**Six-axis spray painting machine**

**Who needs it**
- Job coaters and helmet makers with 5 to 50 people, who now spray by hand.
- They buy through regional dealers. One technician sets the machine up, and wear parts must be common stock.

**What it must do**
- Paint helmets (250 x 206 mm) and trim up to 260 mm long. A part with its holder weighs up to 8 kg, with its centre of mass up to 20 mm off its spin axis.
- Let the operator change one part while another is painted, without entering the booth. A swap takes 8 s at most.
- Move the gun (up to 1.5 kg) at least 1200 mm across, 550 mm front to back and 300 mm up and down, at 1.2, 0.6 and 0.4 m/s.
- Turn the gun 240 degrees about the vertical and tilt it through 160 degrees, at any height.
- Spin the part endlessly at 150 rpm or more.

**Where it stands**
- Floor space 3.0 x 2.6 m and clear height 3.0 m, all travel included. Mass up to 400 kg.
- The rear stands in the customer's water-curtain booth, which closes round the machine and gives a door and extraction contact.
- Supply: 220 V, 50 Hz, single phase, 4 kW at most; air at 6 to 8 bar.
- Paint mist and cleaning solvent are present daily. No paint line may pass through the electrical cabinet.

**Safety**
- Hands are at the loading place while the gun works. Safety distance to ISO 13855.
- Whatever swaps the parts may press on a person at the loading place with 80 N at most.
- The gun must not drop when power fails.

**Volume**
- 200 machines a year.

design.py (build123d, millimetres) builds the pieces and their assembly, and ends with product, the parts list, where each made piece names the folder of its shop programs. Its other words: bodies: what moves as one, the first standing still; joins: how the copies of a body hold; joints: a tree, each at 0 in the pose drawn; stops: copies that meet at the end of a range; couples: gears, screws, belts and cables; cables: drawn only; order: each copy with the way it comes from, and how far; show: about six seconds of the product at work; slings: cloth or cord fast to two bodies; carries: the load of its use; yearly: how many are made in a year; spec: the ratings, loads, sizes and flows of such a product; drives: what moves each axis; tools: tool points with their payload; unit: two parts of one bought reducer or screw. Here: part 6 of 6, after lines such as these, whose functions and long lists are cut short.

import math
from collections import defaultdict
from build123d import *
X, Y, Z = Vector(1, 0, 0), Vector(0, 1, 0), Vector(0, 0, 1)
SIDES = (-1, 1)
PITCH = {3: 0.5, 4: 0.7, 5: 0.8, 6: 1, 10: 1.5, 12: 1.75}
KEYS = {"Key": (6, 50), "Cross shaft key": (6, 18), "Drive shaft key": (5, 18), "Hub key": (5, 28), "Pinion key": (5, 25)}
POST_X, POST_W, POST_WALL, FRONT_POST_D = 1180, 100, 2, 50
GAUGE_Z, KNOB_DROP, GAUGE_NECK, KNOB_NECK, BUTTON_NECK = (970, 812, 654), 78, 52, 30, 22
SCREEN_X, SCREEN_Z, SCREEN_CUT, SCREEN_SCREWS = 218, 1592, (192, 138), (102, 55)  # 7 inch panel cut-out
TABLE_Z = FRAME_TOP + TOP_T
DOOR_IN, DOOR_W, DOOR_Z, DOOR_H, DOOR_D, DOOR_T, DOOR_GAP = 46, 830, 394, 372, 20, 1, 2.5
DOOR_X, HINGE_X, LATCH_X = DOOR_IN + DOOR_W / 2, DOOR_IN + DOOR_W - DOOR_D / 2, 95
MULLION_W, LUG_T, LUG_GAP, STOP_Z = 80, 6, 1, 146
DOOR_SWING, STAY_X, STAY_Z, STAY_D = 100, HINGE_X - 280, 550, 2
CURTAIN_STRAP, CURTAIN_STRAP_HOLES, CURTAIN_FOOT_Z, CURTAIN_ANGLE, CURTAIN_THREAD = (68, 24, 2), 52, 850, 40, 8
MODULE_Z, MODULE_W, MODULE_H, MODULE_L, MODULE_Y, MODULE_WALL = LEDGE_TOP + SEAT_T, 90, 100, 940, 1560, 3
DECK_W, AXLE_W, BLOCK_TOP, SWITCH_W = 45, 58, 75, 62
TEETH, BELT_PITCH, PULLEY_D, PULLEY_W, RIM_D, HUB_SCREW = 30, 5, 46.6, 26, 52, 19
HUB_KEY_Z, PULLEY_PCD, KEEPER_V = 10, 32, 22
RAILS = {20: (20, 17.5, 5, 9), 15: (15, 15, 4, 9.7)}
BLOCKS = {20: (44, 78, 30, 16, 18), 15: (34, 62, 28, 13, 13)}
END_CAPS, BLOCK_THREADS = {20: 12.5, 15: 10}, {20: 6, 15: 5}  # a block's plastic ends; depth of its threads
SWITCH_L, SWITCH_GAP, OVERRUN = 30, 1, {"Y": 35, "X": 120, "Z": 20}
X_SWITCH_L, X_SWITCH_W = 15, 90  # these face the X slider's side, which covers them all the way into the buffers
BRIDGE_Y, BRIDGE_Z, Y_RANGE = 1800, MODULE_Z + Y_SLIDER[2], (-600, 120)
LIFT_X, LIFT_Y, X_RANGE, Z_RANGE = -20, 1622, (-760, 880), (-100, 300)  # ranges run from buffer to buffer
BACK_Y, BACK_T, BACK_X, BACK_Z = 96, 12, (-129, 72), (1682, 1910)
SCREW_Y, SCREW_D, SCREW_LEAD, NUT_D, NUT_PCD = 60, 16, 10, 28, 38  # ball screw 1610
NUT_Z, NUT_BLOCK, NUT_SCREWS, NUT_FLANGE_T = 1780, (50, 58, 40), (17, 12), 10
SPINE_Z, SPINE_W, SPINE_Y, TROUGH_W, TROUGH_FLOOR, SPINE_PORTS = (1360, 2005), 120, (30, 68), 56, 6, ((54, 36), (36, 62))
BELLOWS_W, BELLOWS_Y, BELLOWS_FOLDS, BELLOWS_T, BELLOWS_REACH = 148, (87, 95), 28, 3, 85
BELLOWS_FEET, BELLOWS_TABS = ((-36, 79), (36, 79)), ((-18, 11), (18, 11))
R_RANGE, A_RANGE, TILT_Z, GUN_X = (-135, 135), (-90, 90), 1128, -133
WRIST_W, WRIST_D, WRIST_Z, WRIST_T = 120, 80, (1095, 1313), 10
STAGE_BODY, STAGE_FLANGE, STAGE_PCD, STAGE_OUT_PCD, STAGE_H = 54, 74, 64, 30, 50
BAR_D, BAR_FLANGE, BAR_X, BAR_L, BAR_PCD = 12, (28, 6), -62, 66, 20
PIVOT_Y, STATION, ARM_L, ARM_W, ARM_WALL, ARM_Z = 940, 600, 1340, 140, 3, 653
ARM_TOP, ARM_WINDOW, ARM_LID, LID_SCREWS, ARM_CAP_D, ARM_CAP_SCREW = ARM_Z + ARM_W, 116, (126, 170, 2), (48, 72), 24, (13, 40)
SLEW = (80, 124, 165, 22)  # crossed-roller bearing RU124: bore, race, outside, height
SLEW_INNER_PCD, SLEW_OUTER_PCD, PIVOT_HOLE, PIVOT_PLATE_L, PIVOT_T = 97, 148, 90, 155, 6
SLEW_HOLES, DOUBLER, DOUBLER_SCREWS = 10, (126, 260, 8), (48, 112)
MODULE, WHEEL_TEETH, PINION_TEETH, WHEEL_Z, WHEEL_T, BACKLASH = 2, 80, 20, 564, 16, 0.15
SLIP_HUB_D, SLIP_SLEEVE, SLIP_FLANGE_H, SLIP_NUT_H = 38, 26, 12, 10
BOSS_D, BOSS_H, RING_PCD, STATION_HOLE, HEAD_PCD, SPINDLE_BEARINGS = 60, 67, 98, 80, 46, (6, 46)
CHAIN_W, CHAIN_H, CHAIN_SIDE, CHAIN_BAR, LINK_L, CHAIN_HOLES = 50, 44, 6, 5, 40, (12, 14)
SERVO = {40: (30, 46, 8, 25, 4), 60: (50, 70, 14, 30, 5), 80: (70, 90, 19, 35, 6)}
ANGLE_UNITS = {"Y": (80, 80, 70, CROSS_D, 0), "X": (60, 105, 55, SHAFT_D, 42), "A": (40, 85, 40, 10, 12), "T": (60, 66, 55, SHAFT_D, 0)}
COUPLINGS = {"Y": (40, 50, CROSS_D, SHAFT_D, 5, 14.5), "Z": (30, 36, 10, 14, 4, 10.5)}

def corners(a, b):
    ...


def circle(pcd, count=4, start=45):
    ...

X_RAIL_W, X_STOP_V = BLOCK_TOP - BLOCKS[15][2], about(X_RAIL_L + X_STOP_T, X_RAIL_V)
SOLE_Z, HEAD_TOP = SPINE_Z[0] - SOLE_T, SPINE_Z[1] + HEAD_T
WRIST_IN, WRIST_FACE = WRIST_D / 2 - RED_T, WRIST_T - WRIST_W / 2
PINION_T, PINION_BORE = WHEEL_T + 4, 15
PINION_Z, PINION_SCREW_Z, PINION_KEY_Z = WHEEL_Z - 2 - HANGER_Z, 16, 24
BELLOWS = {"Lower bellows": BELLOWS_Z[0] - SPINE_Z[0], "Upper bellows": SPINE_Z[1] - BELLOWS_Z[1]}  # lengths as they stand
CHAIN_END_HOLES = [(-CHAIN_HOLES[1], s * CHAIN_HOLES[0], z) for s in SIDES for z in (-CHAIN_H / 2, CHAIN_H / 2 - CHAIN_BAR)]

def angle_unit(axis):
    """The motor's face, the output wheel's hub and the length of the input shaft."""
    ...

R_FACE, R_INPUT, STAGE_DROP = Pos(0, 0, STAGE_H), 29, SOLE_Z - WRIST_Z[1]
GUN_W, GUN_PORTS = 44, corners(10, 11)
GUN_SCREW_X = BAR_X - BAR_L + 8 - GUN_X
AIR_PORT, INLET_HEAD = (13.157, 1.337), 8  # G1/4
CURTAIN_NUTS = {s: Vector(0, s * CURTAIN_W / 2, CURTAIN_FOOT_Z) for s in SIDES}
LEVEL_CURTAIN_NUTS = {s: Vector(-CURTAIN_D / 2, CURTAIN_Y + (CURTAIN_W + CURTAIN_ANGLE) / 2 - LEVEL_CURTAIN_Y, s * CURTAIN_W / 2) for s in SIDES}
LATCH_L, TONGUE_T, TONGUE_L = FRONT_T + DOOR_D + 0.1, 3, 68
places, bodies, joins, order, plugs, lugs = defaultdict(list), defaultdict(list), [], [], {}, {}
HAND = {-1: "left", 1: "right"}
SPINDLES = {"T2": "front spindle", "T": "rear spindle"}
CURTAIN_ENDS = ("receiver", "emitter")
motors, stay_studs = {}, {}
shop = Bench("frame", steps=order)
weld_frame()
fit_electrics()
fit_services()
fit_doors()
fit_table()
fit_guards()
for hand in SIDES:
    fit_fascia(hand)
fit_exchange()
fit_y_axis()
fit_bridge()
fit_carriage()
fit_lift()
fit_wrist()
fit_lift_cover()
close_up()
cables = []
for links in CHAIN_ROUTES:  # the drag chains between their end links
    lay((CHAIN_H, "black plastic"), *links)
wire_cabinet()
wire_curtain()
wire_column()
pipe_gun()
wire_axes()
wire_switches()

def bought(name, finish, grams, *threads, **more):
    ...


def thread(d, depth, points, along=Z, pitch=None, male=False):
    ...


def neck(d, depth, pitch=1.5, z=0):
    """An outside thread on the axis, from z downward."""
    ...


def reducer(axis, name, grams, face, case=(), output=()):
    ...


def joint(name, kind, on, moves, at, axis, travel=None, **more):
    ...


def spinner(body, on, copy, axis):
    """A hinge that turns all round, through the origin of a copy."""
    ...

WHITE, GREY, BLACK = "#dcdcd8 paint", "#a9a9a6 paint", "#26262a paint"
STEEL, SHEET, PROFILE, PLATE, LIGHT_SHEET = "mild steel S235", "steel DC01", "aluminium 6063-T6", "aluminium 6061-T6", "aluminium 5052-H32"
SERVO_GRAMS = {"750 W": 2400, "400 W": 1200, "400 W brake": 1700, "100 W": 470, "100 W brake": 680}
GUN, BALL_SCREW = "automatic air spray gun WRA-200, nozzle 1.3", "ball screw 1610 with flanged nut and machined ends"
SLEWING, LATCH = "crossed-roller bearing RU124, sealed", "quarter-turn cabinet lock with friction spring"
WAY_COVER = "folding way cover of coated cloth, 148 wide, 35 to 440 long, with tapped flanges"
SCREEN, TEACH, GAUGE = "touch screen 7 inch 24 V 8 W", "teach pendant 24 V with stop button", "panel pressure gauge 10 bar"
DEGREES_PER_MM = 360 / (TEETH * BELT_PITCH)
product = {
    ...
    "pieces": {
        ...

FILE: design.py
        "Washer M4": {"bought": "ISO7089 M4"},
        "Wide washer M6": bought("heavy washer DIN 7349 6.4", "zinc steel", 4.6),
        "Bearing shim": bought("shim ring DIN 988 20 x 28 x 0.2", "steel", 0.5),
        "Pane tape": bought("double-sided foam bonding tape 12 x 1, 620 long", "black rubber", 5, material="foam"),
        "Door pad": {"bought": "FOOT 10x2"},
        "Weld stud": bought("flanged earthing weld stud M6 x 10", "copper", 4, neck(6, 10, 1, 12), material=STEEL),
        "Clinch nut": {"bought": "CLINCH M4"},
        "Clinch nut M5": {"bought": "CLINCH M5"},
        "Earth stud": {"bought": "ISO4762 M6x16"},
        "Lock washer": bought("serrated lock washer DIN 6798 A 6.4", "zinc steel", 0.4),
        "Earth lug": bought("crimp ring lug M6, 2.5 mm2", "brass", 2),
        "E-clip": {"bought": "DIN6799 9"},
        "Standoff": {"bought": "STANDOFF M3x8"},
        "Hinge washer": {"bought": "NYLON M5"},
        "Gland": {"bought": "GLAND M16"},
        "Gland nut": {"bought": "ISO4035 M16x1.5"},
        **{name: bought(f"parallel key DIN 6885 A {w} x {w} x {length}", "steel", round(w * w * length / 130)) for name, (w, length) in KEYS.items()},
        "Slip hub": bought("friction slip hub 38, 2 to 14 N m, bore 15 with keyway", "steel", 150, neck(SLIP_SLEEVE - 1, SLIP_NUT_H + 2, 1, PINION_T + SLIP_NUT_H + 1),
                           thread(4, 9, [(SLIP_HUB_D / 2, 0, PINION_SCREW_Z - PINION_Z)], -X)),
        "Slip hub nut": bought("self-locking setting nut of slip hub 38, with lining and disc springs", "steel", 40, thread(SLIP_SLEEVE - 1, SLIP_NUT_H, [(0, 0)], pitch=1)),
        "Earthing brush": bought("sprung carbon earthing brush in a holder M8 x 1", "brass", 9, neck(8, 10, 1, BOSS_D / 2)),
        "Door stay": bought("braided aramid cord 1.6 with two eyelets M6, 496 between centres, 1.5 kN", "black fabric", 3, material="fabric"),
        "Hinge pin": bought("pivot screw M6 with plain end 5 x 8", "zinc steel", 4, neck(6, LUG_T, 1)),
        **{f"Lock nut M{d}": bought(f"self-locking bearing nut M{d} x 1", "blackened steel", d + 4, thread(d, 8, [(0, 0)], pitch=1)) for d in (12, 20)},
        **{name: bought(f"panel nut M{d} x 1.5", "black plastic", 5, thread(d, 5, [(0, 0)], pitch=1.5))
           for name, d in (("Panel nut M22", BUTTON_NECK), ("Regulator ring", KNOB_NECK), ("Gauge ring", GAUGE_NECK))},
        "Lip seal": bought("shaft seal 25 x 42 x 7", "black rubber", 8, material="rubber FKM"),
        "Buffer": bought("steel stop pin 14 x 14 with M5 stud and polyurethane sleeve", "black plastic", 12, neck(5, 6, PITCH[5])),
        "End buffer": bought("cellular polyurethane buffer 20 x 25 with M6 stud, 14 J", "black rubber", 10, neck(6, 6, PITCH[6])),
        **{name: bought(WAY_COVER, "black fabric", 30, material="fabric") for name in BELLOWS},
        "Bellows foot": bought(WAY_COVER, "zinc steel", 58, thread(4, BELLOWS_T, BELLOWS_FEET)),
        "Bellows flange": bought(WAY_COVER, "zinc steel", 52, thread(4, BELLOWS_T, [(x, BACK_Y, z) for x, z in BELLOWS_TABS], -Y)),
        "Grommet": bought("grommet 24", "black rubber", 2, material="rubber NBR"),
        "Loom grommet strip": bought("grommet strip for 1 mm sheet, 210 long", "black rubber", 4, material="rubber NBR"),
        "Edge trim": bought("clip-on edge trim for 1 mm sheet, 1850 long", "white plastic", 85, material="rubber EPDM"),
        "Pivot sleeve": bought("split strain-relief sleeve 44 for four cables", "black rubber", 20, material="rubber NBR"),
        "Cable sleeve": bought("split strain-relief sleeve 25 for two cables", "black rubber", 8, material="rubber NBR"),
        "Loom grommet": bought("strain-relief grommet 50", "black rubber", 6, material="rubber NBR"),
        "Bay grommet": bought("grommet 40", "black rubber", 4, material="rubber NBR"),

        "Y rail": bought("profile rail HGR20 x 910", "steel", 2010),
        "X rail": bought("profile rail HGR15 x 1876", "steel", 2720),
        "Z rail": bought("profile rail HGR15 x 564", "steel", 820),
        **{f"Rail block {size}": bought(f"linear guide block HGH{size}CA with wipers", "steel", grams,
                                        thread(RAILS[size][2], BLOCK_THREADS[size], [(u, v, BLOCKS[size][2]) for u, v in corners(*BLOCKS[size][3:])], -Z))
           for size, grams in ((20, 300), (15, 180))},
        "Pulley": bought("timing pulley HTD 5M, 30 teeth, bore 14 with keyway, four M4 in its face", "aluminium", 120, thread(5, 6.7, [(16, 0, HUB_SCREW)], -X),
                         thread(4, 10, [(x, y, -PULLEY_W / 2) for x, y in circle(PULLEY_PCD)])),
        **{f"{name} belt": bought("toothed belt HTD 5M x 20, steel cords", "black rubber", grams, material="TPU") for name, grams in (("Y", 190), ("X", 420))},
        **{f"{axis} coupling": bought(f"backlash-free jaw coupling {d} x {length} with clamp hubs, bores {a} and {b}" + " with keyways" * (axis == "Y"), "aluminium",
                                      round(d * d * length / 600), thread(screw, d / 3, [(-0.75, arm, s * length / 4) for s in SIDES], -X))
           for axis, (d, length, a, b, screw, arm) in COUPLINGS.items()},
        "Ball screw": bought(BALL_SCREW, "steel", 1000, neck(12, 10, 1, HEAD_TOP + 10 - SPINE_Z[0])),
        "Ball nut": bought(BALL_SCREW, "steel", 220),
        "Slewing outer ring": bought(SLEWING, "steel", 1500),
        "Slewing inner ring": bought(SLEWING, "steel", 1100, thread(5, SLEW[3], circle(SLEW_INNER_PCD, SLEW_HOLES, 0))),
        "Chain end": bought("tapped end link of drag chain 34 x 38", "black plastic", 45, thread(4, CHAIN_BAR, CHAIN_END_HOLES), material="PA6-GF30"),

        **{f"{part} {kind}": bought(f"AC servo motor 220 V {kind}, 3000 rpm, 17-bit absolute encoder", finish, share * grams)
           for kind, grams in SERVO_GRAMS.items() for part, finish, share in (("Servo", BLACK, 0.75), ("Rotor", "steel", 0.25))},
        **reducer("Y", "right-angle hollow-shaft reducer 10:1, frame 80", 3200, angle_unit("Y")[0], [thread(5, 12, circle(SERVO[60][1]), -Z)]),
        **reducer("X", "right-angle planetary reducer 5:1, frame 60", 1700, angle_unit("X")[0], [thread(5, 12, circle(SERVO[60][1]), -Z)]),
        **reducer("A", "right-angle flange-output planetary reducer 30:1, frame 40, sealed", 620, angle_unit("A")[0], [thread(4, 12, circle(SERVO[40][1]), -Z)],
                  [thread(4, 7.5, [(x, y, ANGLE_UNITS["A"][4]) for x, y in circle(BAR_PCD)], -Z)]),
        **reducer("T", "right-angle hollow-shaft reducer 10:1, frame 60", 1300, angle_unit("T")[0], [thread(5, 12, circle(SERVO[60][1]), -Z)]),
        **reducer("R", "flange-output planetary reducer 30:1 with crossed-roller bearing, sealed", 800, R_FACE,
                  output=[thread(4, 8, [(x, y, -STAGE_DROP) for x, y in circle(STAGE_OUT_PCD)])]),
        **{part: bought("gear motor 3 x 220 V 200 W with 24 V brake, gearhead 5GU 36:1", finish, grams) for part, finish, grams in (("Gear motor", GREY, 4600), ("Gear motor shaft", "steel", 105))},

        "Gun body": bought(GUN, "brass", 230, thread(6, GUN_W / 2 - 5, [(GUN_SCREW_X, -GUN_W / 2, 0)], Y)),
        "Air cap": bought(GUN, "chrome", 50),
        "Flow knob": bought(GUN, "#2672a8 paint", 45),
        "Pump": bought("air-driven double diaphragm paint pump 3/8 inch on rubber mounts", "aluminium", 3200),
        "Paint filter": bought("paint filter 100 mesh with surge chamber and return valve", "aluminium", 700),
        "Paint regulator": bought("paint pressure regulator 0 to 3 bar", "aluminium", 550),
        "Air filter": bought("air filter G1/4, 5 micron, with water separator", "aluminium", 180, thread(AIR_PORT[0], 10, [(0, 0)], pitch=AIR_PORT[1])),
        "Pump valve": bought("solenoid dump valve 3/2 G1/4, 24 V 3 W", "aluminium", 180),
        "Trigger valve": bought("solenoid valve 3/2, 24 V 3 W", "aluminium", 180),
        "Regulator": bought("air regulator G1/4 with gauge port and push-in fittings, panel mounted", "#3a2a30 plastic", 170, neck(KNOB_NECK, 10, z=10),
                            *(thread(AIR_PORT[0], 8, [(s * 20, 0, -29)], X * -s, AIR_PORT[1]) for s in SIDES)),
        "Gauge": bought(GAUGE, "#1c2638 plastic", 80, neck(GAUGE_NECK, 24)),
        "Gauge dial": bought(GAUGE, "white plastic", 5),
        "Air inlet": bought("bulkhead air coupling M22 with four outlets", "brass", 90, neck(BUTTON_NECK, 14), neck(AIR_PORT[0], 8, AIR_PORT[1], INLET_HEAD + 8)),
        "Isolator": bought("rotary isolator switch 2-pole 230 V 25 A", "red plastic", 110, neck(BUTTON_NECK, 14)),
        "Start button": bought("push button 22 mm 24 V", "chrome", 40, neck(BUTTON_NECK, 14)),
        "Stop button": bought("emergency stop button 22 mm, two contacts, 24 V", "red plastic", 55, neck(BUTTON_NECK, 14)),
        "Touch screen": bought(SCREEN, "#303236 plastic", 540, thread(4, 5.5, corners(*SCREEN_SCREWS))),
        "Screen display": bought(SCREEN, "#d4d6d2 plastic", 40),
        "Pendant": bought(TEACH, "#8f9b9b plastic", 900),
        "Pendant display": bought(TEACH, "#e8fff4 plastic", 50),
        "Pendant stop": bought(TEACH, "red plastic", 15),
        "Limit switch": bought("inductive proximity switch M8 x 1, 2 mm on all metals, 24 V", "chrome", 15, neck(8, SWITCH_L, 1)),
        "Short limit switch": bought("inductive proximity switch M8 x 1, 15 long with side lead, 2 mm on all metals, 24 V", "chrome", 8, neck(8, X_SWITCH_L, 1)),
        **{f"Servo drive {watts} W": bought(f"servo drive 220 V {watts} W with safe torque off", "#303236 plastic", grams) for watts, grams in ((100, 700), (400, 800), (750, 1000))},
        "Converter": bought("frequency converter 220 V 400 W with safe torque off", "#303236 plastic", 900),
        "DIN rail": bought("mounting rail EN 60715 TH 35-7.5 x 580", "zinc steel", 200),
        "Breaker": bought("residual-current circuit breaker 2-pole 230 V C20, 30 mA type F, with earth terminal", "white plastic", 220),
        "Mains filter": bought("mains filter 250 V 20 A", "zinc steel", 300),
        "Contactor": bought("contactor 25 A, coil 24 V", "grey plastic", 380),
        "Safety relay": bought("two-channel safety relay 24 V with instant and delayed contacts", "yellow plastic", 190),
        "Curtain relay": bought("safety relay 24 V for OSSD inputs, 15 ms, two instant contacts and three delayed by 0.1 s", "yellow plastic", 240),
        **{f"Light curtain {kind}": bought(f"safety light curtain {kind}, type 4, 14 mm resolution, 96 beams, 25 ms in cascade, 24 V 3 W, IP65", "yellow paint", 700,
                                           *(thread(4, CURTAIN_THREAD, [nut], Y * -s) for s, nut in CURTAIN_NUTS.items())) for kind in CURTAIN_ENDS},
        **{f"Level light curtain {kind}": bought(f"cascaded safety light curtain {kind}, type 4, 14 mm resolution, 55 beams, 24 V 2.5 W, IP65", "yellow paint", 410,
                                                 *(thread(4, CURTAIN_THREAD, [nut], Z * -s) for s, nut in LEVEL_CURTAIN_NUTS.items())) for kind in CURTAIN_ENDS},
        "Power supply": bought("power supply 220 V to 24 V 5 A", "aluminium", 600),
        "Controller": bought("bus motion controller for eight drives, 24 V 10 W", "grey plastic", 550),
        "Latch": bought(LATCH, "chrome", 70, neck(BUTTON_NECK, LATCH_L - 0.2)),
        "Latch spindle": bought(LATCH, "chrome", 40, thread(5, 12, [(0, 0, -LATCH_L - TONGUE_T)])),
        "Latch tongue": bought("lock tongue 68, square 8", "zinc steel", 33),
        "Helmet": bought("helmet to be painted", "#46628e paint", 450, prop=True),
        "Trim part": bought("moulded trim to be painted", "black plastic", 200, prop=True),
    },
    "bodies": dict(bodies),
    # Set screws and all screws on moving bodies are set with medium thread-locker, which is not listed as a join
    "joins": joins,
    "joints": [
        joint("Y", "slide", "frame", "bridge", (POST_X, BRIDGE_Y, MODULE_Z + DECK_W), Y, Y_RANGE),
        joint("X", "slide", "bridge", "carriage", (LIFT_X, BRIDGE_Y, BRIDGE_Z + X_RAIL_W), X, X_RANGE),
        joint("Z", "slide", "carriage", "lift", (LIFT_X, LIFT_Y + SCREW_Y, NUT_Z), Z, Z_RANGE),
        joint("R", "hinge", "lift", "wrist", (LIFT_X, LIFT_Y, WRIST_Z[1]), Z, R_RANGE),
        joint("A", "hinge", "wrist", "gun", (LIFT_X + WRIST_FACE, LIFT_Y, TILT_Z), X, A_RANGE),
        joint("exchange", "hinge", "frame", "arm", (0, PIVOT_Y, TABLE_Z), Z, (0, 180)),
        *(joint(axis, "hinge", "arm", body, (0, PIVOT_Y + s * STATION, ARM_TOP), Z) for s, (axis, body) in zip(SIDES, SPINDLES.items())),
        spinner("pinion", "frame", "Pinion-1", Z),
        spinner("cross shaft", "frame", "Cross shaft-1", X),
        spinner("left idler", "frame", "Idler-1", X),
        spinner("right idler", "frame", "Idler-2", X),
        spinner("X idler", "bridge", "Idler-3", Y),
        spinner("X pulley", "bridge", "Pulley-3", Y),
        spinner("ball screw", "lift", "Ball screw-1", Z),
        *(spinner(f"{axis} rotor", on, motors[axis][1], Z) for axis, on in zip("YXRA", ("frame", "bridge", "lift", "wrist"))),
        *(spinner(f"{axis} rotor", "arm", motors[axis][1], Y) for axis in SPINDLES),
        *(joint(f"{HAND[s]} door", "hinge", "frame", f"{HAND[s]} door", (s * HINGE_X, DOOR_D / 2, DOOR_Z), Z * s, (0, DOOR_SWING),
                after={f"{HAND[s]} latch": 90}, holds_by="hand") for s in SIDES),
        *(joint(f"{HAND[s]} latch", "hinge", f"{HAND[s]} door", f"{HAND[s]} latch", (s * LATCH_X, 0, DOOR_Z), Y * s, (0, 90),
                holds_by=[f"Latch-{k}", f"Latch spindle-{k}"]) for k, s in enumerate(SIDES, 1)),
    ],
    "stops": [{"joint": axis, "at": at, "between": between} for axis, at, *between in (
        ("Y", Y_RANGE[0], "End buffer-3", "Y slider-1"), ("Y", Y_RANGE[1], "End buffer-1", "Y slider-1"),
        ("X", X_RANGE[0], "End buffer-9", "X slider-1"), ("X", X_RANGE[1], "End buffer-11", "X slider-1"),
        ("Z", Z_RANGE[0], "Buffer-1", "Ball nut-1"), ("Z", Z_RANGE[1], "Buffer-2", "Nut block-1"),
        ("exchange", 0, "Stop bolt-2", "Stop dog-1"), ("exchange", 180, "Stop bolt-1", "Stop dog-1"))],
    "slings": [*([f"Door stay-{k}", "frame", f"{HAND[s]} door"] for k, s in enumerate(SIDES, 1)), *([f"{name}-1", "lift", "carriage"] for name in BELLOWS)],
    "couples": [
        {"follows": "cross shaft", "drive": "Y", "ratio": -DEGREES_PER_MM, "between": ["Pulley-2", "Belt clamp-2"], "belt": "Y belt-2"},
        {"follows": "X pulley", "drive": "X", "ratio": DEGREES_PER_MM, "between": ["Pulley-3", "Belt clamp-3"], "belt": "X belt-1"},
        {"follows": "left idler", "drive": "cross shaft", "between": ["Idler-1", "Pulley-1"], "belt": "Y belt-1"},
        {"follows": "right idler", "drive": "cross shaft", "between": ["Idler-2", "Pulley-2"], "belt": "Y belt-2"},
        {"follows": "X idler", "drive": "X pulley", "between": ["Idler-3", "Pulley-3"], "belt": "X belt-1"},
        {"follows": "ball screw", "drive": "Z", "ratio": 360 / SCREW_LEAD, "between": ["Ball screw-1", "Ball nut-1"], "unit": True},
        {"follows": "pinion", "drive": "exchange", "ratio": -WHEEL_TEETH / PINION_TEETH, "between": ["Pinion-1", "Spur wheel-1"]},
        *({"follows": f"{axis} rotor", "drive": drive, "ratio": ratio, "between": [f"{axis[0]} reducer input-{k}", f"{axis[0]} reducer output-{k}"], "unit": True}
          for axis, drive, ratio, k in (("Y", "cross shaft", 10, 1), ("X", "X pulley", 5, 1), ("R", "R", 30, 1), ("A", "A", 30, 1), ("T2", "T2", 10, 1), ("T", "T", 10, 2))),
    ],
    # Motor torque (2.39, 1.27 and 0.32 N m rated) times ratio, at 90% efficiency; peaks as the drives limit them
    "drives": [
        {"joint": "Y", "by": motors["Y"], "rated": 900, "peak": 1800, "speed": 750},
        {"joint": "X", "by": motors["X"], "rated": 240, "peak": 720, "speed": 1500},
        {"joint": "Z", "by": motors["Z"], "rated": 700, "peak": 1400, "speed": 500, "brake": True},
        {"joint": "R", "by": motors["R"], "rated": 8.6, "peak": 17, "speed": 180},
        {"joint": "A", "by": motors["A"], "rated": 8.6, "peak": 17, "speed": 180, "brake": True},
        *({"joint": axis, "by": motors[axis], "rated": 11.4, "peak": 25, "speed": 1200} for axis in SPINDLES),
        # Motor and gears could give 110 N m; the slip hub passes 7.5 N m x 4
        {"joint": "exchange", "by": motors["exchange"], "rated": 30, "peak": 30, "speed": 60, "brake": True},
    ],
    "tools": [{"on": "Air cap-1", "at": (LIFT_X + GUN_X, LIFT_Y + 52, TILT_Z), "payload_kg": 2}],
    "carries": [{"on": [f"Spindle disc-{k}"], "newtons": 100} for k in (1, 2)],

    # 220 V 50 Hz, 18 A: cord 3 x 2.5 mm2, gland, isolator, 20 A breaker with 30 mA trip, filter. The earth goes from the breaker's earth terminal
    #   to a welded stud of its own. Doors, mounting plates and pump each have a strap, each motor lead an earth core, and each spindle
    #   a brush for static. A lead of several cores is drawn as one
    # 220 V drive rail, 14 A: filter, contactor, then from unit to unit along the converter and the seven drives.
    # 24 V, 5 A: power supply to safety relay and controller; screen, pendant and switches take it from the controller, and the curtain relay with
    #   the light curtain (0.5 A) from the safety relay's supply terminals.
    # Y 750 W (4 A, peak 12), X, Z, T and T2 400 W (2.8 A, peak 8.4), R and A 100 W (1.1 A, peak 3.3): each has its drive,
    #   a 7 mm motor lead of 1 mm2 and a 5.5 mm encoder lead. The exchange motor hangs on the converter.
    # Output board, 1.4 A on a 2 A fuse: Z and A brakes (0.3 A each) by a jumper to the drive's plug and two cores of the motor lead; exchange brake
    #   (0.5 A), trigger valve and pump valve (0.13 A each) by leads of their own. It is fed through the safety relay's delayed contacts.
    # Six limit switches, two slow-down and two station switches: a 4 mm lead each to the controller's inputs. A bus lead links controller and drives.
    #   Each station switch is looped on to the enable input of the spindle that is then in the booth; the spindle in front has no torque.
    # With Z above 220, gun and hoses can be turned back against the bridge's skirt: the controller holds that zone as a keep-out.
    # Exchange: it starts only on the start button. The arm creeps from the slow-down switch into its stop, and the brake falls while the teeth
    #   are still loaded, so no backlash is left.
    # Stop buttons on panel and pendant, and the booth's interlock: to the safety relay. At once it tells the controller, which shuts gun and pump and
    #   brakes all axes; after 0.3 s it opens both safe-torque-off channels of every drive and the converter, drops the contactor and sets the brakes.
    #   The start button resets it, through a mirror contact of the contactor.
    # Light curtain: both outputs to the curtain relay. At once it cuts the trigger valve and tells the controller, which brakes the gantry at peak
    #   force; after 0.1 s it opens both safe-torque-off channels of the seven servo drives and sets the Z brake. The contactor stays in.
    #   It is never muted: the turning arm, which its slip hub keeps harmless, trips it too. Only the start button resets it, with both fields clear.
    # The controller opens the gun only with R within 90 degrees of the rear, so that the jet never points at the loading station.
    # All behind the rear posts stands in the user's booth, whose walls meet posts and hoods; its door and extraction switches are the booth's interlock.
    "cables": cables,
    # Cables and hoses go in before the covers and hoods; they have no steps of their own
    "order": order,
    "show": [
        {"move": {"Z": 200, "X": 153}, "seconds": 0.6},
        {"move": {"Z": 280, "Y": -82, "A": -90, "T": 360}, "seconds": 0.8},
        {"move": {"exchange": 180}, "seconds": 3},
        {"move": {"Y": -350, "Z": 140, "A": -40, "T2": 360}, "seconds": 0.8},
        {"move": {"Y": -450, "X": -260, "Z": -60, "R": -45, "A": 0, "T2": 720}, "seconds": 0.8},
        {"move": {"X": 480, "R": 40, "T2": 1080}, "seconds": 0.9},
        {"move": {"Y": 50, "X": 400, "Z": 110, "R": 90, "A": -25, "T2": 1440}, "seconds": 1},
    ],
    "spec": {"size": [2600, 2100, 2250], "grams": 300000, "volts": 220, "watts": 4000},
}
